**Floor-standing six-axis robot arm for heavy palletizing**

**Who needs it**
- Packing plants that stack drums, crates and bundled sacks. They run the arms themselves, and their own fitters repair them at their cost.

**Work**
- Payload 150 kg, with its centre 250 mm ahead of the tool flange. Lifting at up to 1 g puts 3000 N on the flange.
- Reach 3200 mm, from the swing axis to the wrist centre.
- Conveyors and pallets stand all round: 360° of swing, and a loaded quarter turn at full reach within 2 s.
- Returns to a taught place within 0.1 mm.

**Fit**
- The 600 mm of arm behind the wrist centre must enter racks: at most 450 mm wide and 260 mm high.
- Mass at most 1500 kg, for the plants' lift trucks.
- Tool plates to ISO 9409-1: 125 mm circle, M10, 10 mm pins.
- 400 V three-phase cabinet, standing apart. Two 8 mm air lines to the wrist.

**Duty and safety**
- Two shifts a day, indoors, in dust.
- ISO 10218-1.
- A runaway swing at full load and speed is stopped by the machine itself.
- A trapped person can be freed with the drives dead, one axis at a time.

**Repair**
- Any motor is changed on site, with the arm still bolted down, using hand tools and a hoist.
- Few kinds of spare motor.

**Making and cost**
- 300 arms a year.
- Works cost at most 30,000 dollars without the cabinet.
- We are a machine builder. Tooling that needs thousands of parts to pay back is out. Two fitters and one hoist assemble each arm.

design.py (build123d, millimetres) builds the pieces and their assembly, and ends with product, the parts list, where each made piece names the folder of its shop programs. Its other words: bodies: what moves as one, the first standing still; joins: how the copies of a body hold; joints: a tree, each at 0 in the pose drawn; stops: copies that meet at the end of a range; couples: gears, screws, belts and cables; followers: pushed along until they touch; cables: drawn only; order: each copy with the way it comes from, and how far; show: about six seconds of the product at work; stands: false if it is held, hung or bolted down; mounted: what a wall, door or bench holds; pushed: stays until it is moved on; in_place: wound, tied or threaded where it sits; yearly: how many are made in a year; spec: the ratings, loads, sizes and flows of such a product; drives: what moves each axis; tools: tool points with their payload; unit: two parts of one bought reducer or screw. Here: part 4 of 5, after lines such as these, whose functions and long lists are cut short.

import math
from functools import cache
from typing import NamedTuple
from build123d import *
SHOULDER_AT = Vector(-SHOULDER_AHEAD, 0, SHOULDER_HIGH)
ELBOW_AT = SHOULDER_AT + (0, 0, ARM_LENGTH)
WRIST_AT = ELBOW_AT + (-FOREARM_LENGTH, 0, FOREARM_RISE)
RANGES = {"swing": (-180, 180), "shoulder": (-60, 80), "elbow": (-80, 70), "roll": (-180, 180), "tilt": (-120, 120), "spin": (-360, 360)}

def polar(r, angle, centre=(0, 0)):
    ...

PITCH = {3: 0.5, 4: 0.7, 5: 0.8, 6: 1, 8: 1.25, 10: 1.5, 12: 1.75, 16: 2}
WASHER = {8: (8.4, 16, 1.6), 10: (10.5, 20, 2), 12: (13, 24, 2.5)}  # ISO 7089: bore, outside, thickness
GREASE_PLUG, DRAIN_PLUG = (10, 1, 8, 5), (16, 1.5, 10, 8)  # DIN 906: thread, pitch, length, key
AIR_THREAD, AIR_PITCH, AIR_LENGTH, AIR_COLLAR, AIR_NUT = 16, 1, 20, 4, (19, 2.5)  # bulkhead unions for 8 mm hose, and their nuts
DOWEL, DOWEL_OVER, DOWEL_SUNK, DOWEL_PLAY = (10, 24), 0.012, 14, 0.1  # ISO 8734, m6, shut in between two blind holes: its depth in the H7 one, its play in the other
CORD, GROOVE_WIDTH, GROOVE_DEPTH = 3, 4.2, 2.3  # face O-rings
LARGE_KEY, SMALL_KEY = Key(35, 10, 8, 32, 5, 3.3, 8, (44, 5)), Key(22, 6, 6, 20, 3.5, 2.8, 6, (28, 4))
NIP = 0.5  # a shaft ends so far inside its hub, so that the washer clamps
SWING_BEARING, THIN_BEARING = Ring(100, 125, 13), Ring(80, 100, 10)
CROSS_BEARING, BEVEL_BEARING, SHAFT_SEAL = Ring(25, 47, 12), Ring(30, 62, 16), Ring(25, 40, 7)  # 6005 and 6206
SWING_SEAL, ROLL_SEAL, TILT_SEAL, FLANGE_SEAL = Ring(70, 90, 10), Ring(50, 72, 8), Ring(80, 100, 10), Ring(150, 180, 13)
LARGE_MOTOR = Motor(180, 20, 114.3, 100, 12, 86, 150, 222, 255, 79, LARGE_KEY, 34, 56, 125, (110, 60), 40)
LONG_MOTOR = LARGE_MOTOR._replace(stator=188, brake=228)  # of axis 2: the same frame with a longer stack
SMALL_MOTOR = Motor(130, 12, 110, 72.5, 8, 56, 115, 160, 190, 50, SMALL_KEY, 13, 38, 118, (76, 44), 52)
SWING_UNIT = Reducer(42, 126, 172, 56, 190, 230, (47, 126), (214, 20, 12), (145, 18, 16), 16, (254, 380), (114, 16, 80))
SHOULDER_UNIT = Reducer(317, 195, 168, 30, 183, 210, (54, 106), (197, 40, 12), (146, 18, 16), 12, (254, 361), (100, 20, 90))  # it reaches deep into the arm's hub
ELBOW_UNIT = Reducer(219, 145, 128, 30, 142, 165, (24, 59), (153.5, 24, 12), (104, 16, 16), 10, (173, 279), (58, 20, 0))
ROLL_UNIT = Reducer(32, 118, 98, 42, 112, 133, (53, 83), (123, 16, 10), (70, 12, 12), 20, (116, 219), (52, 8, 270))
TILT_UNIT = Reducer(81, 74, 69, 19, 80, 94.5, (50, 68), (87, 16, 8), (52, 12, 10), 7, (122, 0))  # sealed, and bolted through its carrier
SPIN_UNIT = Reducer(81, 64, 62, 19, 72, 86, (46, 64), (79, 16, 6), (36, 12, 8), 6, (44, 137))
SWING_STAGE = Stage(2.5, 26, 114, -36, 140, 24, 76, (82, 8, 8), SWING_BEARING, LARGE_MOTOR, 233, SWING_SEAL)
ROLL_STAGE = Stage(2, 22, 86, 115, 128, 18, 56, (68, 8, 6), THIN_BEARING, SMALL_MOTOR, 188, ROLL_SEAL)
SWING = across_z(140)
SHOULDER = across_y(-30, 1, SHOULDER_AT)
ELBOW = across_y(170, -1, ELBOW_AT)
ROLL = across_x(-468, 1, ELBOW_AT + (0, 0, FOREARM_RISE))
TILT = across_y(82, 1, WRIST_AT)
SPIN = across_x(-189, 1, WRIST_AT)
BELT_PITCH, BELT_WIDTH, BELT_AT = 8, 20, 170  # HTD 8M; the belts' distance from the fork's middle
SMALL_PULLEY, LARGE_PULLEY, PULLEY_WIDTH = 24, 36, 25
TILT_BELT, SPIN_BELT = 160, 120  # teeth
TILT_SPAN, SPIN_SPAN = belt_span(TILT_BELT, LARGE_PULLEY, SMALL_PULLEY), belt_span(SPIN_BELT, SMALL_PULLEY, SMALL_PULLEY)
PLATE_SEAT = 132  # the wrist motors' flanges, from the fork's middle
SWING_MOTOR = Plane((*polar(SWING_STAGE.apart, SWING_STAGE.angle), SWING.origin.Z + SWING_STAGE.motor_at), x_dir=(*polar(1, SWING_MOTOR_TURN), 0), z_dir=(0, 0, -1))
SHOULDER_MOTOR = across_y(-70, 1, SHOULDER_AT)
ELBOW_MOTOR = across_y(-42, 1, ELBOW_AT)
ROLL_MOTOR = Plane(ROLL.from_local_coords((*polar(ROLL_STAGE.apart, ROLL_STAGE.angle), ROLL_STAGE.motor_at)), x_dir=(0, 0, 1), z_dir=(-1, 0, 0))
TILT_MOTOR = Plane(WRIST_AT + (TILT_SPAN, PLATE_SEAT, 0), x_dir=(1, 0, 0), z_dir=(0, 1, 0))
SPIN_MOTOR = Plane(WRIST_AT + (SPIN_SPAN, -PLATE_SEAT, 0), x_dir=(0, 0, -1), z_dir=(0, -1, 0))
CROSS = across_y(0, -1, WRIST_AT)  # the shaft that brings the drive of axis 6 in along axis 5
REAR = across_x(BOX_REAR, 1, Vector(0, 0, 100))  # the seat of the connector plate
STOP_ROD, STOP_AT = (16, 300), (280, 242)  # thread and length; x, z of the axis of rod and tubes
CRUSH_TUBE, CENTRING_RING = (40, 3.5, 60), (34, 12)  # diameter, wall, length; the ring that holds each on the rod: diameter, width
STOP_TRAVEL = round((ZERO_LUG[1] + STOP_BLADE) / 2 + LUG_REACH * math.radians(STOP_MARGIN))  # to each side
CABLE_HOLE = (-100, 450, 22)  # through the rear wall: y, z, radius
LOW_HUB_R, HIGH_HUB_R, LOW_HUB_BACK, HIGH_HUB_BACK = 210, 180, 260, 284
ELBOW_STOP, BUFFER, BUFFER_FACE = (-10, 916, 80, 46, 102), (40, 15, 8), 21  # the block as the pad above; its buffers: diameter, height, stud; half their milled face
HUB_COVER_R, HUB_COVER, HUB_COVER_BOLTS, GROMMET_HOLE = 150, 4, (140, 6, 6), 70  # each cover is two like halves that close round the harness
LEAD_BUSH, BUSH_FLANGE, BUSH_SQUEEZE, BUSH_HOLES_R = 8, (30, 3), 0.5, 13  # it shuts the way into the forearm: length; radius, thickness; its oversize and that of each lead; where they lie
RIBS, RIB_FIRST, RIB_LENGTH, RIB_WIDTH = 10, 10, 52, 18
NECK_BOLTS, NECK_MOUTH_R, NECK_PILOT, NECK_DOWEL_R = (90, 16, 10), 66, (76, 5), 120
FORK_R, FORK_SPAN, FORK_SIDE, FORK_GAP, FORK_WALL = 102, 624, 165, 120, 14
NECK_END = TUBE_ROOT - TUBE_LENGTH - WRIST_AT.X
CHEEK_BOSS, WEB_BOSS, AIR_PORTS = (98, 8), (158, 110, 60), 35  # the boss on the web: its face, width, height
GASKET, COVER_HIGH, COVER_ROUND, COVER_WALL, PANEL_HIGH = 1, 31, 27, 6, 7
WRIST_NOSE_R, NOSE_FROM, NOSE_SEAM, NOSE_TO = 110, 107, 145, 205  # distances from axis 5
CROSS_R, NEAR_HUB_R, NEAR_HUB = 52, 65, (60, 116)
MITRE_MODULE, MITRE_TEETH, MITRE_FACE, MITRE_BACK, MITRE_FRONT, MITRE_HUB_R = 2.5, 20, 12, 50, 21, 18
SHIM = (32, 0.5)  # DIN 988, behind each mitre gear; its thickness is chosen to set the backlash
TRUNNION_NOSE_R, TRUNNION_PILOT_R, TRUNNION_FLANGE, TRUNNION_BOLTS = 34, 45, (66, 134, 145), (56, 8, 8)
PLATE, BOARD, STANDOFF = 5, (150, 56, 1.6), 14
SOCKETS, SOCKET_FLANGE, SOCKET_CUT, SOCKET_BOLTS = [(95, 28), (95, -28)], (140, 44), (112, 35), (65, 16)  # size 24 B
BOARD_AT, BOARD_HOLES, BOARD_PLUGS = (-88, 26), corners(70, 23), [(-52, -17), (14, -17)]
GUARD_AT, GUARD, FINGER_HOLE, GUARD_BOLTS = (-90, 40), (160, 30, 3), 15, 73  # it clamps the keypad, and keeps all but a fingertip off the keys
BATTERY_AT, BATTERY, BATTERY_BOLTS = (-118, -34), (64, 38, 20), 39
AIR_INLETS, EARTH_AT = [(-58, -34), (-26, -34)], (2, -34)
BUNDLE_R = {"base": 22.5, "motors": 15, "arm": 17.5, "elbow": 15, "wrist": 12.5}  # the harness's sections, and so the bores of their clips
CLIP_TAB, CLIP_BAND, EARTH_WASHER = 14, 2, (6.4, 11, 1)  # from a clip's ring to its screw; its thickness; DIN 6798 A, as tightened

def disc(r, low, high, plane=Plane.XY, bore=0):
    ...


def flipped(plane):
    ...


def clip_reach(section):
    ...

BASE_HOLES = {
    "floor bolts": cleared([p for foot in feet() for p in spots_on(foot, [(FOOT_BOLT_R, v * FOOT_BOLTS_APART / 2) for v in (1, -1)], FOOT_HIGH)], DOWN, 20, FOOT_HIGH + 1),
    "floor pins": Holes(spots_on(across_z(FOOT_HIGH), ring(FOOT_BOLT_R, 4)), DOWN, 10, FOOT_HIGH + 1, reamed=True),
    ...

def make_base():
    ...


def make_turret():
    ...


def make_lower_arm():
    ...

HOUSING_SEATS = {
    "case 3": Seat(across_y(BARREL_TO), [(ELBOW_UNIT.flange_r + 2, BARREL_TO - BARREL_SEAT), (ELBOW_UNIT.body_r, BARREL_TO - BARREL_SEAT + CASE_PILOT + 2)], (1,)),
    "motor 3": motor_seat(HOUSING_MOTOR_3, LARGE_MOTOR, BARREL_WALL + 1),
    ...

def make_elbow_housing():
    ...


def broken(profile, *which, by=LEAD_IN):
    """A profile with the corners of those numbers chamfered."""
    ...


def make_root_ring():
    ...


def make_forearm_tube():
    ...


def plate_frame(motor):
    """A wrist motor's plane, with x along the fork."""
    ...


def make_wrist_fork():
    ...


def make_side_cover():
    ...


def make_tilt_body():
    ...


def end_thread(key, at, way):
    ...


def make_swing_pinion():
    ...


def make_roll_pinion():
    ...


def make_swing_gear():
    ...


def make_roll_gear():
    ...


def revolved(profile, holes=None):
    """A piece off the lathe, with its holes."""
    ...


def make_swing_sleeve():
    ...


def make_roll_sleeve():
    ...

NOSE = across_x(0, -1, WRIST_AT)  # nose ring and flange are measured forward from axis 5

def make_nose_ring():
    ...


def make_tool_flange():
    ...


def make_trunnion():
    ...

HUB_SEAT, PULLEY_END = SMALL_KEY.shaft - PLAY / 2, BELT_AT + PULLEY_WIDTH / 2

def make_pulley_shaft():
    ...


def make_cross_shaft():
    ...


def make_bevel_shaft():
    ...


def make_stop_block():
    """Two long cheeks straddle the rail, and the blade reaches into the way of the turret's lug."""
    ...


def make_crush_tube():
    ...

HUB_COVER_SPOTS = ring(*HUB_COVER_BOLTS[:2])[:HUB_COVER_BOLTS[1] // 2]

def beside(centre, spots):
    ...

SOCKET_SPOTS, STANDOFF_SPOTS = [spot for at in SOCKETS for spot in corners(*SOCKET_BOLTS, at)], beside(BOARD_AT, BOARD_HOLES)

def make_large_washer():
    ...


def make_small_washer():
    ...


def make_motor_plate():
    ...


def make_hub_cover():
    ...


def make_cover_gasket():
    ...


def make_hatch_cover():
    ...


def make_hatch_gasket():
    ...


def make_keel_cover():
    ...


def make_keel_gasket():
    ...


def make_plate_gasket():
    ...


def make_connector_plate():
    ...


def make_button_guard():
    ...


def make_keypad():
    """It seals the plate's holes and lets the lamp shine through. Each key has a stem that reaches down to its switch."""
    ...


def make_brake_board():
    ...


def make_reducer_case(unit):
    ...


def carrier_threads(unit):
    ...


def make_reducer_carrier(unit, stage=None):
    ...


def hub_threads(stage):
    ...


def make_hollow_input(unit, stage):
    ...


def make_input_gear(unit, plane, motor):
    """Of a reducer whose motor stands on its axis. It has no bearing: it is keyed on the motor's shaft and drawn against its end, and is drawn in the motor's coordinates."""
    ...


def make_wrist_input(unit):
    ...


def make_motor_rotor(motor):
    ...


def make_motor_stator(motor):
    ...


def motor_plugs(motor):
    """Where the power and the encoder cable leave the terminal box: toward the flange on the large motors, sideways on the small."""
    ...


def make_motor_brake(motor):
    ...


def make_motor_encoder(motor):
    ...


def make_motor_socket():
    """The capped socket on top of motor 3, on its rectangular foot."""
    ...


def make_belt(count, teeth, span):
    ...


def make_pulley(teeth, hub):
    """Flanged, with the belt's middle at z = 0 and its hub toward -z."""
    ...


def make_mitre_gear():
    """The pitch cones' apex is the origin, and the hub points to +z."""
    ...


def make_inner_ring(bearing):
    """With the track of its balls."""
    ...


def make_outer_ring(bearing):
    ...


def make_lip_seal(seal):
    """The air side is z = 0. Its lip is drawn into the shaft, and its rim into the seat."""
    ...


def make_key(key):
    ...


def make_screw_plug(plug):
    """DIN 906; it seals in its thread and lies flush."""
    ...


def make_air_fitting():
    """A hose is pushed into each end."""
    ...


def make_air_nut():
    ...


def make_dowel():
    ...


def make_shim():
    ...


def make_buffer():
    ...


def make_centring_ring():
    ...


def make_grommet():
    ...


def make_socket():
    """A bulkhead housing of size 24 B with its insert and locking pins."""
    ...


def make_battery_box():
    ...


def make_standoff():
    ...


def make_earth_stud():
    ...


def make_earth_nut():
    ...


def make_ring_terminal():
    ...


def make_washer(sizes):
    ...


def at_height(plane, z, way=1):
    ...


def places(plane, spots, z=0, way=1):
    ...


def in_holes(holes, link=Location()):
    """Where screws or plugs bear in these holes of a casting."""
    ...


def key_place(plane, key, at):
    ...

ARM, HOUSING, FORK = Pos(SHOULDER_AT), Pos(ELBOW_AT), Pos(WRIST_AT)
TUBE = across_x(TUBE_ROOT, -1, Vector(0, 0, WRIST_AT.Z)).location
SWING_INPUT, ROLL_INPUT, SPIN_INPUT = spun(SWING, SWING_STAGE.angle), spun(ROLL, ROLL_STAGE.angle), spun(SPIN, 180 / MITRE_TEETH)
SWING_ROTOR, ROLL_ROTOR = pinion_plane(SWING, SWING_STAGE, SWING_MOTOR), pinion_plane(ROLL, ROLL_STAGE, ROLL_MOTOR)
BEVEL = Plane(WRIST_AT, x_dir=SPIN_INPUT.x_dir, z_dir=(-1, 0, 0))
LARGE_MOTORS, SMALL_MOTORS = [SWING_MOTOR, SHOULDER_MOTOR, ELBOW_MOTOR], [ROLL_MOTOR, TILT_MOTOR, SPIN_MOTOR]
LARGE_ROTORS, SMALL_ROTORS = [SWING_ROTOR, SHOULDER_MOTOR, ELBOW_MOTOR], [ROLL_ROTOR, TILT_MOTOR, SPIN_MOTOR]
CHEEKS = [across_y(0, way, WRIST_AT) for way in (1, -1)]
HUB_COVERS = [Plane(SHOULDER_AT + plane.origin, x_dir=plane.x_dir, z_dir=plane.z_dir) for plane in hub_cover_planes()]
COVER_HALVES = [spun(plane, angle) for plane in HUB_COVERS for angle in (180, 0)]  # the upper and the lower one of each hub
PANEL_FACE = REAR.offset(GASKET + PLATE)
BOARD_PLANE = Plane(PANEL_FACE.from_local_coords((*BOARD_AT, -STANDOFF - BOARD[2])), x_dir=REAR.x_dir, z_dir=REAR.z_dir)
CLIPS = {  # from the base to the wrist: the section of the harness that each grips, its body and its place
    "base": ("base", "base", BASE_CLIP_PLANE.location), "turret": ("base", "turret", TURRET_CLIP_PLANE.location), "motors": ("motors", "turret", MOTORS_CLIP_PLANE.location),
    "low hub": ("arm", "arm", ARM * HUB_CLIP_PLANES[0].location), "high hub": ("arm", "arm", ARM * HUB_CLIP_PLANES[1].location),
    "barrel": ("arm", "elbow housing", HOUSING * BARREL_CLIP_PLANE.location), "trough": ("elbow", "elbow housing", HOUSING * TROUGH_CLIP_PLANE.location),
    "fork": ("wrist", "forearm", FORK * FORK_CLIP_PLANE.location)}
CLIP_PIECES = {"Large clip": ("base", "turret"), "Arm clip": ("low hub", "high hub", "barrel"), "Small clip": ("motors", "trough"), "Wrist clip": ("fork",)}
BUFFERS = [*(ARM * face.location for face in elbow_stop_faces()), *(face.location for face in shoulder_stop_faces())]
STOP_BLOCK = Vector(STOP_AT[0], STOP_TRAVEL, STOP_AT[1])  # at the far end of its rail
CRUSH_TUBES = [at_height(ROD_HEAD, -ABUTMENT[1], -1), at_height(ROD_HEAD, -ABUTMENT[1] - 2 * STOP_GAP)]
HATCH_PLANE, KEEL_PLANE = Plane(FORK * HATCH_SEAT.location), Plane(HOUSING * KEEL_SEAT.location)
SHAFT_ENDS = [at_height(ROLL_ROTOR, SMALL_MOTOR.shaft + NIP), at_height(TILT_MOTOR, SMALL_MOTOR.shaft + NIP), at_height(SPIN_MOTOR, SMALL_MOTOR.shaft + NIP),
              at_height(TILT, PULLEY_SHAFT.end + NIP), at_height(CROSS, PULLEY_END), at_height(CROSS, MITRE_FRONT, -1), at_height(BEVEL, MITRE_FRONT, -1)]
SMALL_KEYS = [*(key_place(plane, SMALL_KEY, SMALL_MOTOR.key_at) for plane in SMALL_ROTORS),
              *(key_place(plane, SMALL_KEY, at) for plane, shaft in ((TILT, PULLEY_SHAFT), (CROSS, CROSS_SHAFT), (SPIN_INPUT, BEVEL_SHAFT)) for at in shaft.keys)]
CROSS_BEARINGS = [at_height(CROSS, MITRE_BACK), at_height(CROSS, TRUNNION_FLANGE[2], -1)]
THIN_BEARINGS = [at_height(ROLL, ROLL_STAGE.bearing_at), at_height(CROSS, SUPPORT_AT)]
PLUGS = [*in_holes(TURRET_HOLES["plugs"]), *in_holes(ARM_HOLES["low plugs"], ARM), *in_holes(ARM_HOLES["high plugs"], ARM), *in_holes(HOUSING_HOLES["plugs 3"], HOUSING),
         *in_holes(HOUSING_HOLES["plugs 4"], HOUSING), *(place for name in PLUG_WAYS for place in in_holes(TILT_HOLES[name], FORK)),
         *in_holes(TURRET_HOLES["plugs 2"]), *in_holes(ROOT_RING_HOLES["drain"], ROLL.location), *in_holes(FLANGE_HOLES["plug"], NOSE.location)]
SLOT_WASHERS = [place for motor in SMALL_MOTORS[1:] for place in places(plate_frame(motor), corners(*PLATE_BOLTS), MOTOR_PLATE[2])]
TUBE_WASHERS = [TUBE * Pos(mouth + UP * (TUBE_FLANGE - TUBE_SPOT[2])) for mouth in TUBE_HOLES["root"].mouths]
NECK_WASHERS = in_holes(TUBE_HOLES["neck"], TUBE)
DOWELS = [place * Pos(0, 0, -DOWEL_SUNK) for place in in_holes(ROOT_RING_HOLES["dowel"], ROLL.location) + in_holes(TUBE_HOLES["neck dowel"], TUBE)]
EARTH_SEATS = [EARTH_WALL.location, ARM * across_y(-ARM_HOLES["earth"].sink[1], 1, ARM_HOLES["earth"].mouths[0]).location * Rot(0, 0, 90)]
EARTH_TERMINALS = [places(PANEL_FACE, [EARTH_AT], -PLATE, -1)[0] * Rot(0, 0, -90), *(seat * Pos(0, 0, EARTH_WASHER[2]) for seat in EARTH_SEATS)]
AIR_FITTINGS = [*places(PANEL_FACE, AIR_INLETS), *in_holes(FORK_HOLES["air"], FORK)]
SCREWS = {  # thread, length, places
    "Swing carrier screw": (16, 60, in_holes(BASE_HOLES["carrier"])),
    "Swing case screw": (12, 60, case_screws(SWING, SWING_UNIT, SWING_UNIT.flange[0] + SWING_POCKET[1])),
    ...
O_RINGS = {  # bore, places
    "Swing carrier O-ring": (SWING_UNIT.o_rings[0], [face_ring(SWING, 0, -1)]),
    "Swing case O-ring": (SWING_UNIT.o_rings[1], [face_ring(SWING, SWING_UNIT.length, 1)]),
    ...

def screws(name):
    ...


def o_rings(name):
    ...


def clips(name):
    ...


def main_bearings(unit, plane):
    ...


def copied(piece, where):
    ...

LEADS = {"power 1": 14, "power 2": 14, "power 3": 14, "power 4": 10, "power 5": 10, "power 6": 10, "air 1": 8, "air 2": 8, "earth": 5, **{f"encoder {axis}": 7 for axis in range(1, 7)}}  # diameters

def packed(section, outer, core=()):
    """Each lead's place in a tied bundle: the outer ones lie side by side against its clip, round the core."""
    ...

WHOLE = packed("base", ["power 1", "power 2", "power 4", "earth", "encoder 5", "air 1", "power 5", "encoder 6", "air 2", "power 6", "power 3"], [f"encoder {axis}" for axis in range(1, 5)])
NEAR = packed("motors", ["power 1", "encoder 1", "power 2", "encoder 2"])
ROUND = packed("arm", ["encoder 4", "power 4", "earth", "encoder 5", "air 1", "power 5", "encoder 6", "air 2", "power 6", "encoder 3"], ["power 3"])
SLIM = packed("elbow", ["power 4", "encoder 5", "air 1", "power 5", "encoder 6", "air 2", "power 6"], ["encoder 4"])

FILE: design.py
THIN = packed("wrist", ["encoder 5", "air 1", "power 5", "encoder 6", "air 2", "power 6"])
SPREAD = {name: polar(BUSH_HOLES_R, math.degrees(math.atan2(v, u))) for name, (u, v) in THIN.items()}
X, Y, Z = Vector(1, 0, 0), Vector(0, 1, 0), Vector(0, 0, 1)


def in_clip(name, way, lay):
    """The station in the middle of a clip's ring."""
    section, body, place = CLIPS[name]
    return body, Plane(place).from_local_coords((clip_reach(section), 0, BUNDLE_R[section] + CLIP_BAND)), way, lay


# Every lead is clamped on both sides of each joint that it crosses, and twists between the two clips: by 230 degrees a metre on axis 1, and less on the others.
TO_TURRET = [in_clip("base", -X, WHOLE), ("base", (80, 0, 36), -X, WHOLE), ("base", (0, 0, 112), Z, WHOLE), ("turret", (0, 0, 352), Z, WHOLE),
             ("turret", (56, 26, 418), (0.85, 0.5, 0), WHOLE), in_clip("turret", Y, WHOLE)]
TO_MOTORS = [("turret", (116, 186, 362), (0.35, 1, 0), NEAR), ("turret", (164, 214, 360), X, NEAR), ("turret", (204, 160, 356), -Y, NEAR), in_clip("motors", -Y, NEAR)]
# The loops behind both hubs lie in abrasion sleeves, and turn in the grommets. The upper one crosses over the top of the elbow's hub, 22 clear of the arm over the whole range.
SHOULDER_LOOP = [("turret", (104, 200, 366), (-0.2, 1, 0.2), ROUND), ("turret", (50, 306, 420), (-0.6, 0.6, 0.5), ROUND), ("turret", SHOULDER_AT + (76, 356, -38), (-0.9, 0, 0.45), ROUND),
                 ("arm", SHOULDER_AT + (0, LOW_HUB_BACK + 8, 0), -Y, ROUND)]
ELBOW_LOOP = [("arm", ELBOW_AT + (0, HIGH_HUB_BACK + 8, 0), Y, ROUND), ("elbow housing", ELBOW_AT + (12, 372, 88), (0.14, 0, 1), ROUND),
              ("elbow housing", ELBOW_AT + (30, 240, 220), -Y, ROUND), in_clip("barrel", -Y, ROUND)]
TO_ELBOW = [*SHOULDER_LOOP, in_clip("low hub", Z, ROUND), ("arm", SHOULDER_AT + (0, 214, 200), Z, ROUND), ("arm", SHOULDER_AT + (0, 204, 500), Z, ROUND),
            ("arm", ELBOW_AT + (0, 230, -260), Z, ROUND), in_clip("high hub", Z, ROUND), *ELBOW_LOOP]
TO_TROUGH = [("elbow housing", ELBOW_AT + (22, 34, 218), (-0.4, -0.9, -0.1), SLIM), in_clip("trough", -X, SLIM)]
TO_FORK = [*(("elbow housing", ROLL.offset(ROLL_STAGE.motor_at + z).origin, -X, SPREAD) for z in (BUSH_FLANGE[1], -LEAD_BUSH)), ("forearm", ROLL.offset(-40).origin, -X, THIN), ("forearm", WRIST_AT + (NECK_END, 0, 10), -X, THIN), in_clip("fork", -X, THIN)]


def frames(stations):
    """The planes across a bundle at its stations; it doesn't twist."""
    side, before, planes = Y, -X, []
    for _, at, way, _ in stations:
        way = Vector(way).normalized()
        side -= (before + way) * (side.dot(way) / (1 + before.dot(way)))
        planes.append(Plane(Vector(at), x_dir=side, z_dir=way))
        before = way
    return planes


def laid(name, stations):
    """A lead's points along its bundle."""
    return [(body, plane.from_local_coords((*lay[name], 0)), plane.z_dir) for (body, *_, lay), plane in zip(stations, frames(stations))]


BUSH_PLANE = frames(TO_TURRET + TO_ELBOW + TO_TROUGH + TO_FORK[:1])[-1].offset(BUSH_FLANGE[1])


def make_lead_bush():
    """It is pressed into the housing behind the roll sleeve, and grips each lead of the wrist in a hole of its own. The holes are slit to the rim with a knife"""
    r, (flange, thick) = HOUSING_SEATS["bearing"].steps[-1][0] + BUSH_SQUEEZE, BUSH_FLANGE
    with BuildPart() as bush:
        add(revolved(broken([(0, -thick), (flange, -thick, 1), (flange, 0), (r, 0), (r, LEAD_BUSH), (0, LEAD_BUSH)], 4, by=1.5)))
        for name, spot in SPREAD.items():
            with Locations(spot):
                add(disc((LEADS[name] - BUSH_SQUEEZE) / 2, -thick, LEAD_BUSH), mode=Mode.SUBTRACT)
    return bush.part


def cable(d, points, finish="#7c84b0 rubber"):
    return {"d": d, "finish": finish, "through": [[body, listed(at), listed(Vector(way).normalized())] for body, at, way in points]}


def listed(vector):
    return [round(value, 3) for value in vector]


def panel_point(spot, depth):
    return "base", PANEL_FACE.from_local_coords((*spot, -depth)), -X


def motor_cable(axis, kind):
    """The power (0) or encoder (1) cable of an axis, from its socket to the motor's plug."""
    name, plane = f"{('power', 'encoder')[kind]} {axis}", (LARGE_MOTORS + SMALL_MOTORS)[axis - 1]
    body = ("turret", "turret", "elbow housing", "elbow housing", "forearm", "forearm")[axis - 1]
    plug = Plane(plane.location * motor_plugs(LONG_MOTOR if axis == 2 else LARGE_MOTOR if axis < 4 else SMALL_MOTOR)[kind].location)
    end, apart = plug.origin, 13 * kind - 5
    trunk = TO_TURRET + (TO_ELBOW if axis > 2 else TO_MOTORS) + (TO_TROUGH if axis > 3 else []) + (TO_FORK if axis > 4 else [])
    branch = {1: [((168, 34 + apart, 398), (-0.6, -0.45, 0.65))],
              2: [((156, 44 + apart, 412 + apart), (-0.7, -0.3, 0.6)), ((66, 6, 462 + apart), (-0.85, -0.5, 0)), ((4, -66, 450 + apart), (-0.5, -0.85, 0)),
                  ((-28, CABLE_HOLE[0], CABLE_HOLE[1] + apart), (-0.8, -0.55, 0.15)), ((-90 + apart, -118, end.Z - 66), (-0.3, 0, 1))],
              3: [(ELBOW_AT + (96 + apart, 30, 196 + apart), (0.8, -0.45, -0.4)), (ELBOW_AT + (210 + apart, -40, 70 + apart), (0.1, -0.55, -0.85)),
                  (ELBOW_AT + (146, -106 + apart / 2, end.Z - ELBOW_AT.Z + 2), (-0.95, -0.25, -0.15))],
              4: [(end + (36 + apart, 44, -110), (-0.4, 0.2, 1)), (end + (4, 38, -36), (-0.15, -0.15, 1))],
              5: [(WRIST_AT + (540 - apart, -50, 72), (-0.4, -1, 0)), (WRIST_AT + (524 - apart, -94, 0), -Z), (WRIST_AT + (544 - apart, -54, -82), (0.6, 0.8, 0))],
              6: [(WRIST_AT + (510 - apart, -44, 72), (-0.3, -1, 0)), (WRIST_AT + (496 - apart, -94, 0), -Z), (WRIST_AT + (492 - apart, -44, -76), (-0.2, 1, 0))]}[axis]
    start = panel_point((SOCKETS[kind][0] + 17 * axis - 60, SOCKETS[kind][1]), 22)
    return cable(LEADS[name], [start, *laid(name, trunk), *((body, Vector(at), way) for at, way in branch), (body, end, -plug.z_dir)])


def air_hose(k):
    name, y = f"air {k + 1}", AIR_PORTS * (1 - 2 * k)
    inside = [((450, y, 78), -X), ((330, y, 66), (-1, 0, -0.2)), ((225, y, 0), -X), ((WEB_BOSS[0] + AIR_LENGTH + AIR_COLLAR, y, 0), -X)]
    return cable(LEADS[name], [panel_point(AIR_INLETS[k], AIR_LENGTH + AIR_COLLAR), *laid(name, TO_TURRET + TO_ELBOW + TO_TROUGH + TO_FORK), *(("forearm", WRIST_AT + at, way) for at, way in inside)], "blue plastic")


def abrasion_sleeve(loop):
    return cable(2 * BUNDLE_R["arm"] + 2, [(body, Vector(at), way) for body, at, way, _ in loop])


def arm_earth():
    """From the earth contact of the power socket, along the harness, to the ring terminal in the lower arm's hub."""
    mouth = Plane(EARTH_TERMINALS[2] * Pos(26, 0, 3))
    run = [panel_point((SOCKETS[0][0] - 51, SOCKETS[0][1] + 11), 22), *laid("earth", TO_TURRET + SHOULDER_LOOP)]
    return cable(LEADS["earth"], [*run, ("arm", mouth.from_local_coords((40, -24, 24)), (-0.85, -0.5, 0.1)), ("arm", mouth.origin, -mouth.x_dir)], "green plastic")


def jumper(d, start, end, finish):
    """A short lead behind the connector plate, between two places given as (spot, depth)."""
    first, last = panel_point(*start), panel_point(*end)
    bow = (first[1] + last[1]) / 2
    return cable(d, [first, ("base", Vector(min(first[1].X, last[1].X) - 40, bow.Y, bow.Z), last[1] - first[1]), (*last[:2], X)], finish)


def earth_lead(terminal, pin, bow=()):
    """From the barrel of a ring terminal to the earth contact of the power socket."""
    mouth = Plane(terminal * Pos(26, 0, 3))
    return cable(3.5, [("base", mouth.origin, mouth.x_dir), *(("base", Vector(at), Y) for at in bow), (*panel_point((SOCKETS[0][0] - 51, SOCKETS[0][1] + pin), 22)[:2], X)], "green plastic")


if __name__ == "__main__":
    large = [make(LARGE_MOTOR) for make in (make_motor_stator, make_motor_rotor, make_motor_brake, make_motor_encoder)]
    small = [make(SMALL_MOTOR) for make in (make_motor_stator, make_motor_rotor, make_motor_brake, make_motor_encoder)]
    assembly = Compound(children=[
        Location() * make_base(),  # Base-1
        Location() * make_turret(),  # Turret-1
        ARM * make_lower_arm(),  # Lower arm-1
        HOUSING * make_elbow_housing(),  # Elbow housing-1
        ROLL.location * make_root_ring(),  # Root ring-1
        TUBE * make_forearm_tube(),  # Forearm tube-1
        FORK * make_wrist_fork(),  # Wrist fork-1
        FORK * make_tilt_body(),  # Tilt body-1
        NOSE.location * make_nose_ring(),  # Nose ring-1
        NOSE.location * make_tool_flange(),  # Tool flange-1
        CROSS.location * make_trunnion(),  # Trunnion-1
        *copied(make_side_cover(), [cheek.offset(FORK_SIDE + GASKET) for cheek in CHEEKS]),  # Side cover
        *copied(make_cover_gasket(), [cheek.offset(FORK_SIDE) for cheek in CHEEKS]),  # Cover gasket
        HATCH_PLANE.location * make_hatch_gasket(),  # Hatch gasket-1
        at_height(HATCH_PLANE, GASKET) * make_hatch_cover(),  # Hatch cover-1
        KEEL_PLANE.location * make_keel_gasket(),  # Keel gasket-1
        at_height(KEEL_PLANE, GASKET) * make_keel_cover(),  # Keel cover-1
        BUSH_PLANE.location * make_lead_bush(),  # Lead bush-1
        Pos(STOP_BLOCK) * make_stop_block(),  # Stop block-1
        *copied(make_crush_tube(), CRUSH_TUBES),  # Crush tube
        *copied(make_centring_ring(), CRUSH_TUBES),  # Centring ring
        *copied(make_hub_cover(), COVER_HALVES),  # Hub cover
        *copied(make_grommet(), HUB_COVERS),  # Grommet
        SWING.location * make_swing_sleeve(),  # Swing sleeve-1
        SWING.location * make_reducer_case(SWING_UNIT),  # Swing reducer case-1
        SWING.location * make_reducer_carrier(SWING_UNIT, SWING_STAGE),  # Swing reducer carrier-1
        SWING_INPUT.location * make_hollow_input(SWING_UNIT, SWING_STAGE),  # Swing reducer input-1
        *main_bearings(SWING_UNIT, SWING),  # Swing main bearing
        SWING_INPUT.location * make_swing_gear(),  # Swing gear-1
        SWING_ROTOR.location * make_swing_pinion(),  # Swing pinion-1
        at_height(SWING_ROTOR, LARGE_MOTOR.shaft + NIP) * make_large_washer(),  # Large end washer-1
        at_height(SWING, SWING_STAGE.bearing_at) * make_inner_ring(SWING_BEARING),  # Gear bearing inner ring-1
        at_height(SWING, SWING_STAGE.bearing_at) * make_outer_ring(SWING_BEARING),  # Gear bearing outer ring-1
        at_height(SWING, SWING_STAGE.seal_end, -1) * make_lip_seal(SWING_SEAL),  # Swing seal-1
        SHOULDER.location * make_reducer_case(SHOULDER_UNIT),  # Shoulder reducer case-1
        SHOULDER.location * make_reducer_carrier(SHOULDER_UNIT),  # Shoulder reducer carrier-1
        SHOULDER_MOTOR.location * make_input_gear(SHOULDER_UNIT, SHOULDER, SHOULDER_MOTOR),  # Shoulder reducer input-1
        *main_bearings(SHOULDER_UNIT, SHOULDER),  # Shoulder main bearing
        ELBOW.location * make_reducer_case(ELBOW_UNIT),  # Elbow reducer case-1
        ELBOW.location * make_reducer_carrier(ELBOW_UNIT),  # Elbow reducer carrier-1
        ELBOW_MOTOR.location * make_input_gear(ELBOW_UNIT, ELBOW, ELBOW_MOTOR),  # Elbow reducer input-1
        *main_bearings(ELBOW_UNIT, ELBOW),  # Elbow main bearing
        *copied(make_buffer(), BUFFERS),  # Buffer
        ROLL.location * make_roll_sleeve(),  # Roll sleeve-1
        ROLL.location * make_reducer_case(ROLL_UNIT),  # Roll reducer case-1
        ROLL.location * make_reducer_carrier(ROLL_UNIT, ROLL_STAGE),  # Roll reducer carrier-1
        ROLL_INPUT.location * make_hollow_input(ROLL_UNIT, ROLL_STAGE),  # Roll reducer input-1
        *main_bearings(ROLL_UNIT, ROLL),  # Roll main bearing
        ROLL_INPUT.location * make_roll_gear(),  # Roll gear-1
        ROLL_ROTOR.location * make_roll_pinion(),  # Roll pinion-1
        at_height(ROLL, ROLL_STAGE.seal_end, -1) * make_lip_seal(ROLL_SEAL),  # Roll seal-1
        *copied(make_inner_ring(THIN_BEARING), THIN_BEARINGS),  # Thin bearing inner ring
        *copied(make_outer_ring(THIN_BEARING), THIN_BEARINGS),  # Thin bearing outer ring
        TILT.location * make_reducer_case(TILT_UNIT),  # Tilt reducer case-1
        TILT.location * make_reducer_carrier(TILT_UNIT),  # Tilt reducer carrier-1
        TILT.location * make_wrist_input(TILT_UNIT),  # Tilt reducer input-1
        *main_bearings(TILT_UNIT, TILT),  # Tilt main bearing
        SPIN.location * make_reducer_case(SPIN_UNIT),  # Spin reducer case-1
        SPIN.location * make_reducer_carrier(SPIN_UNIT),  # Spin reducer carrier-1
        SPIN_INPUT.location * make_wrist_input(SPIN_UNIT),  # Spin reducer input-1
        *main_bearings(SPIN_UNIT, SPIN),  # Spin main bearing
        TILT.location * make_pulley_shaft(),  # Pulley shaft-1
        CROSS.location * make_cross_shaft(),  # Cross shaft-1
        SPIN_INPUT.location * make_bevel_shaft(),  # Bevel shaft-1
        *copied(make_mitre_gear(), [CROSS, BEVEL]),  # Mitre gear
        *copied(make_shim(), [at_height(plane, MITRE_BACK, -1) for plane in (CROSS, BEVEL)]),  # Shim
        *copied(make_inner_ring(CROSS_BEARING), CROSS_BEARINGS),  # Cross bearing inner ring
        *copied(make_outer_ring(CROSS_BEARING), CROSS_BEARINGS),  # Cross bearing outer ring
        at_height(BEVEL, MITRE_BACK) * make_inner_ring(BEVEL_BEARING),  # Bevel bearing inner ring-1
        at_height(BEVEL, MITRE_BACK) * make_outer_ring(BEVEL_BEARING),  # Bevel bearing outer ring-1
        at_height(CROSS, TRUNNION_FLANGE[2] - CROSS_BEARING.width - 3, -1) * make_lip_seal(SHAFT_SEAL),  # Cross shaft seal-1
        at_height(CROSS, NEAR_HUB[1], -1) * make_lip_seal(TILT_SEAL),  # Tilt seal-1
        at_height(NOSE, NOSE_TO, -1) * make_lip_seal(FLANGE_SEAL),  # Flange seal-1
        *copied(make_motor_plate(), [plate_frame(motor) for motor in SMALL_MOTORS[1:]]),  # Motor plate
        *copied(make_washer(WASHER[8]), SLOT_WASHERS),  # Slot washer
        *copied(make_washer(WASHER[10]), NECK_WASHERS),  # Neck washer
        *copied(make_washer(WASHER[12]), TUBE_WASHERS),  # Tube washer
        *copied(make_dowel(), DOWELS),  # Dowel
        *copied(make_pulley(SMALL_PULLEY, PULLEY_END - PULLEY_WIDTH - TRUNNION_FLANGE[2]), [*(motor.offset(BELT_AT - PLATE_SEAT) for motor in SMALL_MOTORS[1:]), CROSS.offset(BELT_AT)]),  # Small pulley
        at_height(CHEEKS[0], BELT_AT) * make_pulley(LARGE_PULLEY, 0),  # Large pulley-1
        at_height(CHEEKS[0], BELT_AT) * make_belt(TILT_BELT, LARGE_PULLEY, TILT_SPAN),  # Tilt belt-1
        at_height(CHEEKS[1], BELT_AT) * make_belt(SPIN_BELT, SMALL_PULLEY, SPIN_SPAN),  # Spin belt-1
        *copied(large[0], LARGE_MOTORS[::2]),  # Large motor stator
        *copied(large[1], LARGE_ROTORS[::2]),  # Large motor rotor
        *copied(large[2], LARGE_MOTORS[::2]),  # Large motor brake
        *copied(large[3], LARGE_MOTORS[::2]),  # Large motor encoder
        SHOULDER_MOTOR.location * make_motor_stator(LONG_MOTOR),  # Long motor stator-1
        SHOULDER_MOTOR.location * make_motor_rotor(LONG_MOTOR),  # Long motor rotor-1
        SHOULDER_MOTOR.location * make_motor_brake(LONG_MOTOR),  # Long motor brake-1
        SHOULDER_MOTOR.location * make_motor_encoder(LONG_MOTOR),  # Long motor encoder-1
        ELBOW_MOTOR.location * Pos(0, 3 - LARGE_MOTOR.body_r, -LARGE_MOTOR.stator - 16) * Rot(90, 0, 0) * make_motor_socket(),  # Brake socket-1
        *copied(small[0], SMALL_MOTORS),  # Small motor stator
        *copied(small[1], SMALL_ROTORS),  # Small motor rotor
        *copied(small[2], SMALL_MOTORS),  # Small motor brake
        *copied(small[3], SMALL_MOTORS),  # Small motor encoder
        *copied(make_key(LARGE_KEY), [key_place(plane, LARGE_KEY, LARGE_MOTOR.key_at) for plane in LARGE_ROTORS]),  # Large key
        *copied(make_key(SMALL_KEY), SMALL_KEYS),  # Small key
        *copied(make_small_washer(), SHAFT_ENDS),  # Small end washer
        *copied(make_screw_plug(GREASE_PLUG), PLUGS),  # Grease plug
        *copied(make_screw_plug(DRAIN_PLUG), in_holes(BASE_HOLES["drain"])),  # Drain plug
        *clips("Large clip"),  # Large clip
        *clips("Arm clip"),  # Arm clip
        *clips("Small clip"),  # Small clip
        *clips("Wrist clip"),  # Wrist clip
        REAR.location * make_plate_gasket(),  # Plate gasket-1
        at_height(REAR, GASKET) * make_connector_plate(),  # Connector plate-1
        BOARD_PLANE.location * make_brake_board(),  # Brake board-1
        *copied(make_standoff(), places(PANEL_FACE, STANDOFF_SPOTS, 0, -1)),  # Standoff
        places(PANEL_FACE, SOCKETS)[0] * make_socket(),  # Power socket-1
        places(PANEL_FACE, SOCKETS)[1] * make_socket(),  # Signal socket-1
        places(PANEL_FACE, [BATTERY_AT])[0] * make_battery_box(),  # Battery box-1
        places(PANEL_FACE, [EARTH_AT], 0, -1)[0] * make_earth_stud(),  # Earth stud-1
        *copied(make_ring_terminal(), EARTH_TERMINALS),  # Earth terminal
        *copied(make_washer(EARTH_WASHER), EARTH_SEATS),  # Earth washer
        places(PANEL_FACE, [EARTH_AT], -PLATE - 1, -1)[0] * make_earth_nut(),  # Earth nut-1
        *copied(make_air_fitting(), AIR_FITTINGS),  # Air fitting
        *copied(make_air_nut(), places(PANEL_FACE, AIR_INLETS, -PLATE, -1)),  # Air nut
        places(PANEL_FACE, [GUARD_AT])[0] * make_keypad(),  # Keypad-1
        places(PANEL_FACE, [GUARD_AT], GASKET)[0] * make_button_guard(),  # Button guard-1
        *o_rings("Swing carrier O-ring"),  # Swing carrier O-ring
        *o_rings("Swing case O-ring"),  # Swing case O-ring
        *o_rings("Shoulder carrier O-ring"),  # Shoulder carrier O-ring
        *o_rings("Shoulder case O-ring"),  # Shoulder case O-ring
        *o_rings("Elbow carrier O-ring"),  # Elbow carrier O-ring
        *o_rings("Elbow case O-ring"),  # Elbow case O-ring
        *o_rings("Roll carrier O-ring"),  # Roll carrier O-ring
        *o_rings("Roll case O-ring"),  # Roll case O-ring
        *o_rings("Tilt carrier O-ring"),  # Tilt carrier O-ring
        *o_rings("Spin carrier O-ring"),  # Spin carrier O-ring
        *o_rings("Spin case O-ring"),  # Spin case O-ring
        *o_rings("Large motor O-ring"),  # Large motor O-ring
        *o_rings("Small motor O-ring"),  # Small motor O-ring
        *screws("Swing carrier screw"),  # Swing carrier screw
        *screws("Swing case screw"),  # Swing case screw
        *screws("Swing gear screw"),  # Swing gear screw
        *screws("Pinion screw"),  # Pinion screw
        *screws("Input gear screw"),  # Input gear screw
        *screws("Stop rod"),  # Stop rod
        *screws("Large motor screw"),  # Large motor screw
        *screws("Shoulder carrier screw"),  # Shoulder carrier screw
        *screws("Shoulder case screw"),  # Shoulder case screw

        *screws("Elbow carrier screw"),  # Elbow carrier screw
        *screws("Elbow case screw"),  # Elbow case screw
        *screws("Roll case screw"),  # Roll case screw
        *screws("Roll carrier screw"),  # Roll carrier screw
        *screws("Roll gear screw"),  # Roll gear screw
        *screws("Roll motor screw"),  # Roll motor screw
        *screws("Wrist motor screw"),  # Wrist motor screw
        *screws("Tube screw"),  # Tube screw
        *screws("Neck screw"),  # Neck screw
        *screws("Motor plate screw"),  # Motor plate screw
        *screws("Tilt case screw"),  # Tilt case screw
        *screws("Tilt carrier screw"),  # Tilt carrier screw
        *screws("Trunnion screw"),  # Trunnion screw
        *screws("Spin case screw"),  # Spin case screw
        *screws("Nose screw"),  # Nose screw
        *screws("Flange screw"),  # Flange screw
        *screws("End screw"),  # End screw
        *screws("Draw screw"),  # Draw screw
        *screws("Side cover screw"),  # Side cover screw
        *screws("Hub cover screw"),  # Hub cover screw
        *screws("Hatch screw"),  # Hatch screw
        *screws("Keel screw"),  # Keel screw
        *screws("Clip screw"),  # Clip screw
        *screws("Plate screw"),  # Plate screw
        *screws("Socket screw"),  # Socket screw
        *screws("Battery screw"),  # Battery screw
        *screws("Guard screw"),  # Guard screw
        *screws("Earth screw"),  # Earth screw
        *screws("Board screw"),  # Board screw
    ])


# ================================================================ the product
PAINT = "#9aa6dc paint"
RATINGS = {"swing": (5000, 27000), "shoulder": (13500, 22000), "elbow": (6500, 11000), "roll": (1200, 10500), "tilt": (780, 2150), "spin": (500, 1700)}  # the reducers' torque and tilting moment, N m
PEAK = 2.5  # times that torque, in starting and stopping


def each(name, *numbers):
    """The names of a piece's copies; of all of them, for screws and O-rings."""
    return [f"{name}-{k}" for k in numbers or range(1, len({**SCREWS, **O_RINGS}[name][-1]) + 1)]


def one(*names):
    return [f"{name}-1" for name in names]


def made(name, material, finish=PAINT, **more):
    return {name: {"folder": name.lower().replace(" ", "_"), "material": material, "finish": finish, **more}}


def bought(name, sold_as, material, finish, grams, **more):
    return {name: {"bought": sold_as, "material": material, "finish": finish, "grams": grams, **more}}


def threads(holes):
    return [{"male": False, "d": holes.tap, "pitch": holes.pitch, "from": listed(mouth), "to": listed(mouth + holes.way * holes.thread)} for mouth in holes.mouths]


def stud(d, pitch, length):
    return [{"male": True, "d": d, "pitch": pitch, "from": [0, 0, 0], "to": [0, 0, -length]}]


def reducer_pieces(name, kind, unit, grams, stage=None, bearings="ball"):
    torque, moment = RATINGS[name.lower()]
    sold_as = (f"{kind} reducer {unit.ratio}:1, {torque} N m for 6000 h at 15 rpm and {PEAK * torque:.0f} N m in starting and stopping, "
               f"with output seal and {bearings} main bearings for a tilting moment of {moment} N m, {2 * moment} N m for moments")
    return {**bought(f"{name} reducer case", sold_as, "steel", PAINT, grams[0]),
            **bought(f"{name} reducer carrier", sold_as, "steel", "steel", grams[1], **({} if unit is TILT_UNIT else {"threads": threads(carrier_threads(unit))})),
            **bought(f"{name} reducer input", sold_as, "steel", "steel", grams[2], **({"threads": threads(hub_threads(stage))} if stage else {})),
            **bought(f"{name} main bearing", sold_as, "steel", "steel", grams[3])}


def motor_pieces(name, motor, sold_as, grams):
    return {**bought(f"{name} motor stator", sold_as, "steel", PAINT, grams[0]),
            **bought(f"{name} motor rotor", sold_as, "steel", "steel", grams[1], threads=threads(end_thread(motor.key, motor.shaft, 1))),
            **bought(f"{name} motor brake", sold_as, "steel", PAINT, grams[2]), **bought(f"{name} motor encoder", sold_as, "aluminium", PAINT, grams[3])}


def bearing_pieces(name, kind, bearing, grams):
    sold_as = "{} {} x {} x {}, clearance C3".format(kind, *bearing)
    return {**bought(f"{name} inner ring", sold_as, "steel", "steel", grams[0]), **bought(f"{name} outer ring", sold_as, "steel", "steel", grams[1])}


def seal_piece(name, seal, grams):
    return bought(name, "rotary shaft seal {} x {} x {}, type A, nbr".format(*seal), "rubber", "black rubber", grams)


def clip_piece(name, grams):
    return bought(name, f"P-clip {2 * BUNDLE_R[CLIPS[CLIP_PIECES[name][0]][0]]:g} mm, rubber-lined steel, M6", "zinc steel", "zinc steel", grams)


def plug_piece(name, plug, grams):
    thread, pitch, length, across = plug
    return bought(name, f"grease port plug M{thread}x{pitch}, taper thread, hexagon socket {across}", "steel", PAINT, grams, threads=stud(thread, pitch, length))


def belt_piece(name, teeth, grams):
    return bought(name, f"timing belt round-tooth {BELT_PITCH} mm, {BELT_WIDTH} wide, endless, {teeth * BELT_PITCH} long, {teeth} teeth", "rubber", "black rubber", grams, flexible=True)


def case_parts(name):
    return [f"{name} reducer case-1", *each(f"{name} main bearing", 1, 2)]


def reducer_parts(name):
    return case_parts(name) + one(f"{name} reducer carrier", f"{name} reducer input")


def rings(name, k=1):
    return [f"{name} inner ring-{k}", f"{name} outer ring-{k}"]


def motor_parts(name, k, parts=("stator", "brake", "encoder")):
    return [f"{name} motor {part}-{k}" for part in parts]


def four(name, k):
    return each(name, *range(4 * k - 3, 4 * k + 1))


def half(name, k):
    names = each(name)
    return names[(k - 1) * len(names) // 2:k * len(names) // 2]


def clip(at):
    """The copies of the clip at that place and of its screw."""
    name = next(name for name, where in CLIP_PIECES.items() if at in where)
    return [f"{name}-{CLIP_PIECES[name].index(at) + 1}", f"Clip screw-{list(CLIPS).index(at) + 1}"]


def clip_steps(at, travel):
    return [put(copy, Plane(CLIPS[at][2]).z_dir, travel) for copy in clip(at)]


def earth_point(k):
    return [f"Earth washer-{k}", f"Earth terminal-{k + 1}", f"Earth screw-{k}"]


def shaft_end(k):
    return [f"Small end washer-{k}", f"End screw-{k}"]


def hinge(name, on, plane, moves=None):
    return {"name": name, "type": "hinge", "on": on, "moves": moves or name, "at": listed(plane.origin), "axis": listed(plane.z_dir), **({"range": list(RANGES[name])} if moves else {})}


def put(copies, way=None, travel=0):
    return {"put": [copies] if isinstance(copies, str) else copies, **({"from": listed(way), "travel": travel} if travel else {})}


def group(name, *steps):
    return {"group": name, "steps": list(steps)}


def stretched_on(copy):
    return {"put": [copy], "in_place": "opened"}


def end_steps(k, way):
    return [put(copy, way, 60) for copy in shaft_end(k)]


def hub_cover_steps(k):
    """The upper half goes on over the clamped harness. The split grommet is opened round the harness and pushed up into its notch, and the lower half is slid up into the grommet."""
    bolts = half("Hub cover screw", k)
    return [{"put": [f"Hub cover-{2 * k - 1}"], "path": [[0, 60, 0], [0, 0, 60]]}, put(bolts[:len(HUB_COVER_SPOTS)], Y, 80),
            {"put": [f"Grommet-{k}"], "path": [[0, 0, -45], [0, 40, 0]]}, put(f"Hub cover-{2 * k}", -Z, 150), put(bolts[len(HUB_COVER_SPOTS):], Y, 80)]


def motor_steps(size, k, rotor, key):
    """A motor on the bench, with its key."""
    return [put(motor_parts(size, k, ("stator", "rotor", "brake", "encoder")) + (one("Brake socket") if (size, k) == ("Large", 2) else [])), put(key, rotor.x_dir, 100)]


def wrist_motor_group(name, k, plane):
    way = plane.z_dir
    return group(name, *motor_steps("Small", k, plane, f"Small key-{k}"), put(f"Motor plate-{k - 1}", way, 80), put(four("Wrist motor screw", k - 1), -way, 220),
                 put(f"Small pulley-{k - 1}", way, 60), *end_steps(k, way))


LARGE_SOLD = "AC servo motor 400 V 5.5 kW, 35 N m at 1500 rpm, 105 N m peak, 4000 rpm at most, flange 180, with shaft seal, 24 V holding brake of 72 N m, safety-rated absolute encoder and thermal protector"
LONG_SOLD = "AC servo motor 400 V 7.5 kW, 48 N m at 1500 rpm, 119 N m peak, 4000 rpm at most, flange 180, with shaft seal, 24 V holding brake of 72 N m, safety-rated absolute encoder and thermal protector"
SMALL_SOLD = "AC servo motor 400 V 2 kW, 9.5 N m at 2000 rpm, 28 N m peak, 3000 rpm at most, flange 130, with shaft seal, 24 V holding brake of 12 N m, absolute encoder and thermal protector"
PAINTED_SCREWS = ("Swing case", "Large motor", "Shoulder carrier", "Shoulder case", "Roll motor", "Tube", "Nose", "Flange", "Side cover", "Hub cover", "Hatch", "Keel")
PLUG_SPOTS = beside(BOARD_AT, BOARD_PLUGS)
PRESSED = [  # the earth stud and the standoffs are self-clinching
    ("Swing sleeve-1", "Base"), ("Roll sleeve-1", "Root ring"), ("Dowel-1", "Root ring"), ("Dowel-2", "Forearm tube"),
    ("Swing seal-1", "Turret"), ("Roll seal-1", "Elbow housing"), ("Tilt seal-1", "Tilt body"), ("Flange seal-1", "Nose ring"), ("Cross shaft seal-1", "Trunnion"),
    ("Gear bearing inner ring-1", "Swing gear"), ("Thin bearing inner ring-1", "Roll gear"), ("Thin bearing outer ring-2", "Tilt body"), ("Bevel bearing inner ring-1", "Bevel shaft"),
    *((name, "Cross shaft") for name in each("Cross bearing inner ring", 1, 2)), *((name, "Stop rod") for name in each("Centring ring", 1, 2)), ("Lead bush-1", "Elbow housing"),
    *((name, "Connector plate") for name in ["Earth stud-1", *four("Standoff", 1)])]
LOCKED = [  # the screws that spin with the motors, and the threads that their locker bonds them into
    ("Pinion screw-1", "Large motor rotor-1"), ("Draw screw-1", "Pulley shaft-1"), ("Draw screw-2", "Bevel shaft-1"), *zip(each("Input gear screw"), ("Long motor rotor-1", "Large motor rotor-2")),
    *zip(each("End screw"), each("Small motor rotor", 1, 2, 3) + one("Pulley shaft", "Cross shaft", "Cross shaft", "Bevel shaft")),
    *((screw, f"{name} reducer input-1") for name in ("Swing", "Roll") for screw in each(f"{name} gear screw"))]

product = {
    "name": "Six-axis robot arm",
    "yearly": 300,
    "pieces": {
        **made("Base", "ductile iron"), **made("Turret", "ductile iron"), **made("Lower arm", "ductile iron"), **made("Elbow housing", "ductile iron"),
        **made("Root ring", "ductile iron"), **made("Tilt body", "ductile iron"), **made("Nose ring", "ductile iron"),
        **made("Forearm tube", "aluminium A356"), **made("Wrist fork", "aluminium A356"),  # both are A356-T6, solution-treated and aged before machining
        **made("Side cover", "aluminium A356"), **made("Hatch cover", "mild steel S235"), **made("Hatch gasket", "rubber NBR", "#7c84b0 rubber"), **made("Stop block", "alloy steel 42CrMo4"),
        **made("Crush tube", "mild steel S235"), **made("Keel cover", "mild steel S235"), **made("Keel gasket", "rubber NBR", "#7c84b0 rubber"), **made("Lead bush", "rubber NBR", "black rubber"),
        **made("Tool flange", "alloy steel 42CrMo4"), **made("Trunnion", "steel C45", "steel"),
        **made("Swing sleeve", "steel C45", "steel"), **made("Roll sleeve", "steel C45", "steel"),
        **made("Swing gear", "case-hardening steel 16MnCr5", "steel"), **made("Swing pinion", "case-hardening steel 16MnCr5", "steel"),
        **made("Roll gear", "case-hardening steel 16MnCr5", "steel"), **made("Roll pinion", "case-hardening steel 16MnCr5", "steel"),
        **made("Pulley shaft", "alloy steel 42CrMo4", "steel"), **made("Cross shaft", "alloy steel 42CrMo4", "steel"), **made("Bevel shaft", "alloy steel 42CrMo4", "steel"),
        **made("Large end washer", "wear steel 450 HB", "steel"), **made("Small end washer", "wear steel 450 HB", "steel"),
        **made("Motor plate", "mild steel S235", "blackened steel"), **made("Hub cover", "mild steel S235"), **made("Connector plate", "mild steel S235", "zinc steel"),
        **made("Cover gasket", "rubber NBR", "#7c84b0 rubber"), **made("Plate gasket", "rubber NBR", "black rubber"), **made("Brake board", "FR4", "green"),
        **made("Button guard", "mild steel S235", "zinc steel"), **made("Keypad", "silicone", "clear", flexible=True),
        **reducer_pieces("Swing", "hollow cycloidal", SWING_UNIT, (40400, 65600, 6500, 3200), SWING_STAGE, "tapered-roller"),
        **reducer_pieces("Shoulder", "cycloidal", SHOULDER_UNIT, (26700, 111900, 4000, 1850)),
        **reducer_pieces("Elbow", "cycloidal", ELBOW_UNIT, (13300, 46300, 3500, 1000)),
        **reducer_pieces("Roll", "hollow cycloidal", ROLL_UNIT, (8500, 15300, 4000, 2500), ROLL_STAGE, "tapered-roller"),
        **reducer_pieces("Tilt", "sealed and greased cycloidal", TILT_UNIT, (2500, 5700, 500, 290)),
        **reducer_pieces("Spin", "cycloidal", SPIN_UNIT, (2050, 4250, 430, 190)),
        **motor_pieces("Large", LARGE_MOTOR, LARGE_SOLD, (16500, 7500, 5500, 400)), **bought("Brake socket", LARGE_SOLD, "aluminium", PAINT, 120),
        **motor_pieces("Long", LONG_MOTOR, LONG_SOLD, (20000, 9300, 5000, 350)),
        **motor_pieces("Small", SMALL_MOTOR, SMALL_SOLD, (4700, 2200, 1700, 400)),
        **bearing_pieces("Gear bearing", "thin section bearing", SWING_BEARING, (170, 130)), **bearing_pieces("Thin bearing", "thin section bearing", THIN_BEARING, (90, 65)),
        **bearing_pieces("Bevel bearing", "ball bearing 6206,", BEVEL_BEARING, (105, 95)), **bearing_pieces("Cross bearing", "sealed ball bearing 6005-2RS,", CROSS_BEARING, (40, 40)),
        **seal_piece("Swing seal", SWING_SEAL, 55), **seal_piece("Roll seal", ROLL_SEAL, 35), **seal_piece("Tilt seal", TILT_SEAL, 60),
        **seal_piece("Cross shaft seal", SHAFT_SEAL, 11), **seal_piece("Flange seal", FLANGE_SEAL, 200),
        **belt_piece("Tilt belt", TILT_BELT, 125), **belt_piece("Spin belt", SPIN_BELT, 95),
        **bought("Small pulley", f"timing pulley HTD 8M, {SMALL_PULLEY} teeth, 20 mm belt, bore 22, keyway", "steel", "blackened steel", 470),
        **bought("Large pulley", f"timing pulley HTD 8M, {LARGE_PULLEY} teeth, 20 mm belt, bore 22, keyway", "steel", "blackened steel", 1100),
        **bought("Mitre gear", f"mitre gear module {MITRE_MODULE}, {MITRE_TEETH} teeth, hardened and lapped, bore 22, keyway", "steel", "blackened steel", 200),
        **bought("Large key", "parallel key DIN6885 A 10 x 8 x 32, steel C45", "steel", "steel", 19), **bought("Small key", "parallel key DIN6885 A 6 x 6 x 20, steel C45", "steel", "steel", 5),
        **plug_piece("Grease plug", GREASE_PLUG, 4), **plug_piece("Drain plug", DRAIN_PLUG, 13),
        **bought("Air fitting", "push-in bulkhead union M16x1, 8 mm tube at both ends, 10 bar", "brass", "nickel", 30, threads=stud(AIR_THREAD, AIR_PITCH, AIR_LENGTH)),
        **bought("Air nut", "hex lock nut M16x1, 19 across flats, 2.5 high", "brass", "nickel", 2.6, threads=[{"male": False, "d": AIR_THREAD, "pitch": AIR_PITCH, "from": [0, 0, 0], "to": [0, 0, AIR_NUT[1]]}]),
        **bought("Dowel", "hardened dowel pin {} m6 x {}, steel, ISO 8734".format(*DOWEL), "steel", "steel", 15),
        **bought("Shim", "shim ring {} x {} x {}, steel, DIN 988".format(SMALL_KEY.shaft, *SHIM), "steel", "steel", 1.7),
        **bought("Buffer", "polyurethane stop buffer {} x {}, 95 Shore A, one stud M{}".format(*BUFFER), "rubber", "#7c84b0 rubber", 45, threads=stud(BUFFER[2], PITCH[BUFFER[2]], 10)),
        **bought("Centring ring", "rubber spacer ring {} x {}, bore {}, nbr, 60 Shore A".format(*CENTRING_RING, STOP_ROD[0]), "rubber", "black rubber", 10),
        **bought("Grommet", f"split rubber grommet for a {GROMMET_HOLE} mm hole, {HUB_COVER} mm panel, bore {2 * BUNDLE_R['arm']:g}", "rubber", "black rubber", 38, flexible=True),
        **clip_piece("Large clip", 30), **clip_piece("Arm clip", 25), **clip_piece("Small clip", 22), **clip_piece("Wrist clip", 19),
        **bought("Power socket", "heavy-duty connector, bulkhead housing size 24 B with gasket, six keyed motor modules 690 V 70 A with brake contacts, and earth", "aluminium", "grey paint", 420),
        **bought("Signal socket", "heavy-duty connector, bulkhead housing size 24 B with gasket, keyed insert of 64 contacts 250 V 10 A", "aluminium", "grey paint", 350),
        **bought("Battery box", "encoder battery box with lid and gasket, 2 x AA lithium 3.6 V in parallel, with blocking diodes and a 0.1 A fuse", "ABS", "black plastic", 65),
        **bought("Earth terminal", "crimp ring terminal M6, 4-6 mm2", "copper", "tin", 2), **bought("Earth washer", "serrated lock washer DIN 6798 A 6.4, spring steel", "steel", "zinc steel", 0.4),
        "Standoff": {"bought": f"STANDOFF M3x{STANDOFF}"}, "Earth stud": {"bought": "STUD M6x16"}, "Earth nut": {"bought": "ISO4032 M6"},
        "Slot washer": {"bought": "ISO7089 M8"}, "Neck washer": {"bought": "ISO7089 M10"}, "Tube washer": {"bought": "ISO7089 M12", "finish": PAINT},
        **{name: {"bought": f"ORING {bore}x{CORD}"} for name, (bore, _) in O_RINGS.items()},
        **{name: {"bought": f"ISO4762 M{size}x{length}", **({"finish": PAINT} if name[:-6] in PAINTED_SCREWS else {})} for name, (size, length, _) in SCREWS.items()},
    },
    "bodies": {
        "base": [*one("Base", "Swing sleeve", "Swing reducer carrier"), *clip("base")],
        "stop block": ["Stop block-1"],
        "turret": [*one("Turret", "Swing case O-ring", "Gear bearing outer ring", "Swing seal", "Shoulder reducer carrier", "Shoulder carrier O-ring"), *case_parts("Swing"),
                   *each("Swing case screw"), *each("Shoulder carrier screw"), *each("Grease plug", 1, 2, 13, 14), *each("Large motor O-ring", 1, 2), *clip("turret"), *clip("motors"), *each("Buffer", 3, 4),
                   *motor_parts("Large", 1), *motor_parts("Long", 1), *four("Large motor screw", 1), *four("Large motor screw", 2)],
        "swing input": [*one("Swing reducer input", "Swing gear", "Gear bearing inner ring"), *each("Swing gear screw")],
        "swing rotor": one("Large motor rotor", "Large key", "Swing pinion", "Large end washer", "Pinion screw"),
        "shoulder rotor": ["Long motor rotor-1", "Large key-2", "Shoulder reducer input-1", "Input gear screw-1"],
        "arm": [*one("Lower arm", "Shoulder case O-ring", "Elbow reducer carrier", "Elbow carrier O-ring"), *case_parts("Shoulder"), *each("Shoulder case screw"), *each("Elbow carrier screw"),
                *four("Hub cover", 1), *each("Grommet", 1, 2), *each("Hub cover screw"), *each("Buffer", 1, 2), *each("Grease plug", 3, 4, 5, 6), *clip("low hub"), *clip("high hub"), *earth_point(2)],
        "elbow housing": [*one("Elbow housing", "Elbow case O-ring", "Roll case O-ring", "Thin bearing outer ring", "Roll seal", "Small motor O-ring", "Brake socket", "Keel cover", "Keel gasket", "Lead bush"), *each("Keel screw"),
                          *case_parts("Elbow"), *case_parts("Roll"), *each("Elbow case screw"), *each("Roll case screw"), *each("Grease plug", 7, 8, 9, 10), *clip("barrel"), *clip("trough"),
                          *motor_parts("Large", 2), "Large motor O-ring-3", *four("Large motor screw", 3), *motor_parts("Small", 1), *each("Roll motor screw")],
        "elbow rotor": ["Large motor rotor-2", "Large key-3", "Elbow reducer input-1", "Input gear screw-2"],
        "roll input": [*one("Roll reducer input", "Roll gear", "Thin bearing inner ring"), *each("Roll gear screw")],
        "roll rotor": [*one("Small motor rotor", "Small key", "Roll pinion"), *shaft_end(1)],
        "forearm": [*one("Root ring", "Roll sleeve", "Roll reducer carrier", "Roll carrier O-ring", "Forearm tube", "Wrist fork", "Trunnion", "Cross shaft seal", "Tilt belt", "Spin belt"),
                    *each("Roll carrier screw"), *each("Tube screw"), *each("Neck screw"), *case_parts("Tilt"), *each("Tilt case screw"), *each("Trunnion screw"),
                    *each("Tube washer", *range(1, RIBS + 1)), *each("Neck washer", *range(1, NECK_BOLTS[1] + 1)), *each("Dowel", 1, 2),
                    "Thin bearing inner ring-2", *each("Cross bearing outer ring", 1, 2), *each("Motor plate", 1, 2), *each("Slot washer", *range(1, 9)), *each("Motor plate screw"),
                    *motor_parts("Small", 2), *motor_parts("Small", 3), *each("Wrist motor screw"),
                    *each("Side cover", 1, 2), *each("Cover gasket", 1, 2), *each("Side cover screw"), *each("Air fitting", 3, 4),
                    *one("Hatch cover", "Hatch gasket"), *each("Hatch screw"), *clip("fork"), "Grease plug-15"],
        "tilt rotor": ["Small motor rotor-2", "Small key-2", "Small pulley-1", *shaft_end(2)],
        "tilt input": [*one("Tilt reducer input", "Pulley shaft", "Large pulley", "Draw screw"), *each("Small key", 4, 5), *shaft_end(4)],
        "spin rotor": ["Small motor rotor-3", "Small key-3", "Small pulley-2", *shaft_end(3)],
        "cross shaft": [*one("Cross shaft", "Mitre gear", "Shim"), "Small pulley-3", *each("Cross bearing inner ring", 1, 2), *each("Small key", 6, 7), *shaft_end(5), *shaft_end(6)],
        "tilt body": [*one("Tilt body", "Tilt reducer carrier", "Tilt carrier O-ring", "Spin case O-ring", "Nose ring", "Tilt seal", "Flange seal", "Bevel bearing outer ring"),
                      "Thin bearing outer ring-2", *each("Grease plug", 11, 12), *case_parts("Spin"), *each("Tilt carrier screw"), *each("Spin case screw"), *each("Nose screw")],
        "spin input": ["Spin reducer input-1", "Bevel shaft-1", "Mitre gear-2", "Shim-2", "Bevel bearing inner ring-1", "Draw screw-2", *each("Small key", 8, 9), *shaft_end(7)],
        "flange": ["Tool flange-1", "Spin reducer carrier-1", "Spin carrier O-ring-1", *each("Flange screw"), "Grease plug-16"],
    },
    "joins": [[copy, f"{seat}-1", "press"] for copy, seat in PRESSED] + [[f"Centring ring-{k}", f"Crush tube-{k}", "press"] for k in (1, 2)] + [[screw, thread, "glue"] for screw, thread in LOCKED],
    "joints": [
        hinge("swing", "base", SWING, "turret"), hinge("swing input", "turret", SWING.offset(60)), hinge("swing rotor", "turret", SWING_MOTOR),
        hinge("shoulder", "turret", flipped(SHOULDER), "arm"), hinge("shoulder rotor", "turret", flipped(SHOULDER_MOTOR)),
        hinge("elbow", "arm", ELBOW, "elbow housing"), hinge("elbow rotor", "elbow housing", flipped(ELBOW_MOTOR)),
        hinge("roll", "elbow housing", ROLL, "forearm"), hinge("roll input", "elbow housing", ROLL.offset(50)), hinge("roll rotor", "elbow housing", ROLL_MOTOR),
        hinge("tilt", "forearm", CROSS, "tilt body"), hinge("tilt input", "forearm", flipped(TILT.offset(30))), hinge("tilt rotor", "forearm", flipped(TILT_MOTOR)),
        # The cross shaft runs in the trunnion, which is part of the forearm. It is hung on the tilt body, whose axis it shares, because it turns with it while axis 6 stands still
        hinge("spin", "tilt body", SPIN, "flange"), hinge("spin input", "tilt body", SPIN.offset(30)), hinge("cross shaft", "tilt body", CROSS.offset(100)), hinge("spin rotor", "forearm", SPIN_MOTOR),
        {"name": "stop block", "type": "slide", "on": "base", "moves": "stop block", "at": listed(STOP_BLOCK), "axis": listed(-Y), "range": [0, 2 * STOP_TRAVEL]},
    ],
    "stops": [{"joint": "stop block", "at": at, "between": ["Stop block-1", f"Crush tube-{k}"]} for k, at in ((1, 0), (2, 2 * STOP_TRAVEL))],
    "followers": [{"joint": "stop block", "between": one("Stop block", "Turret"), "pushed": True}],
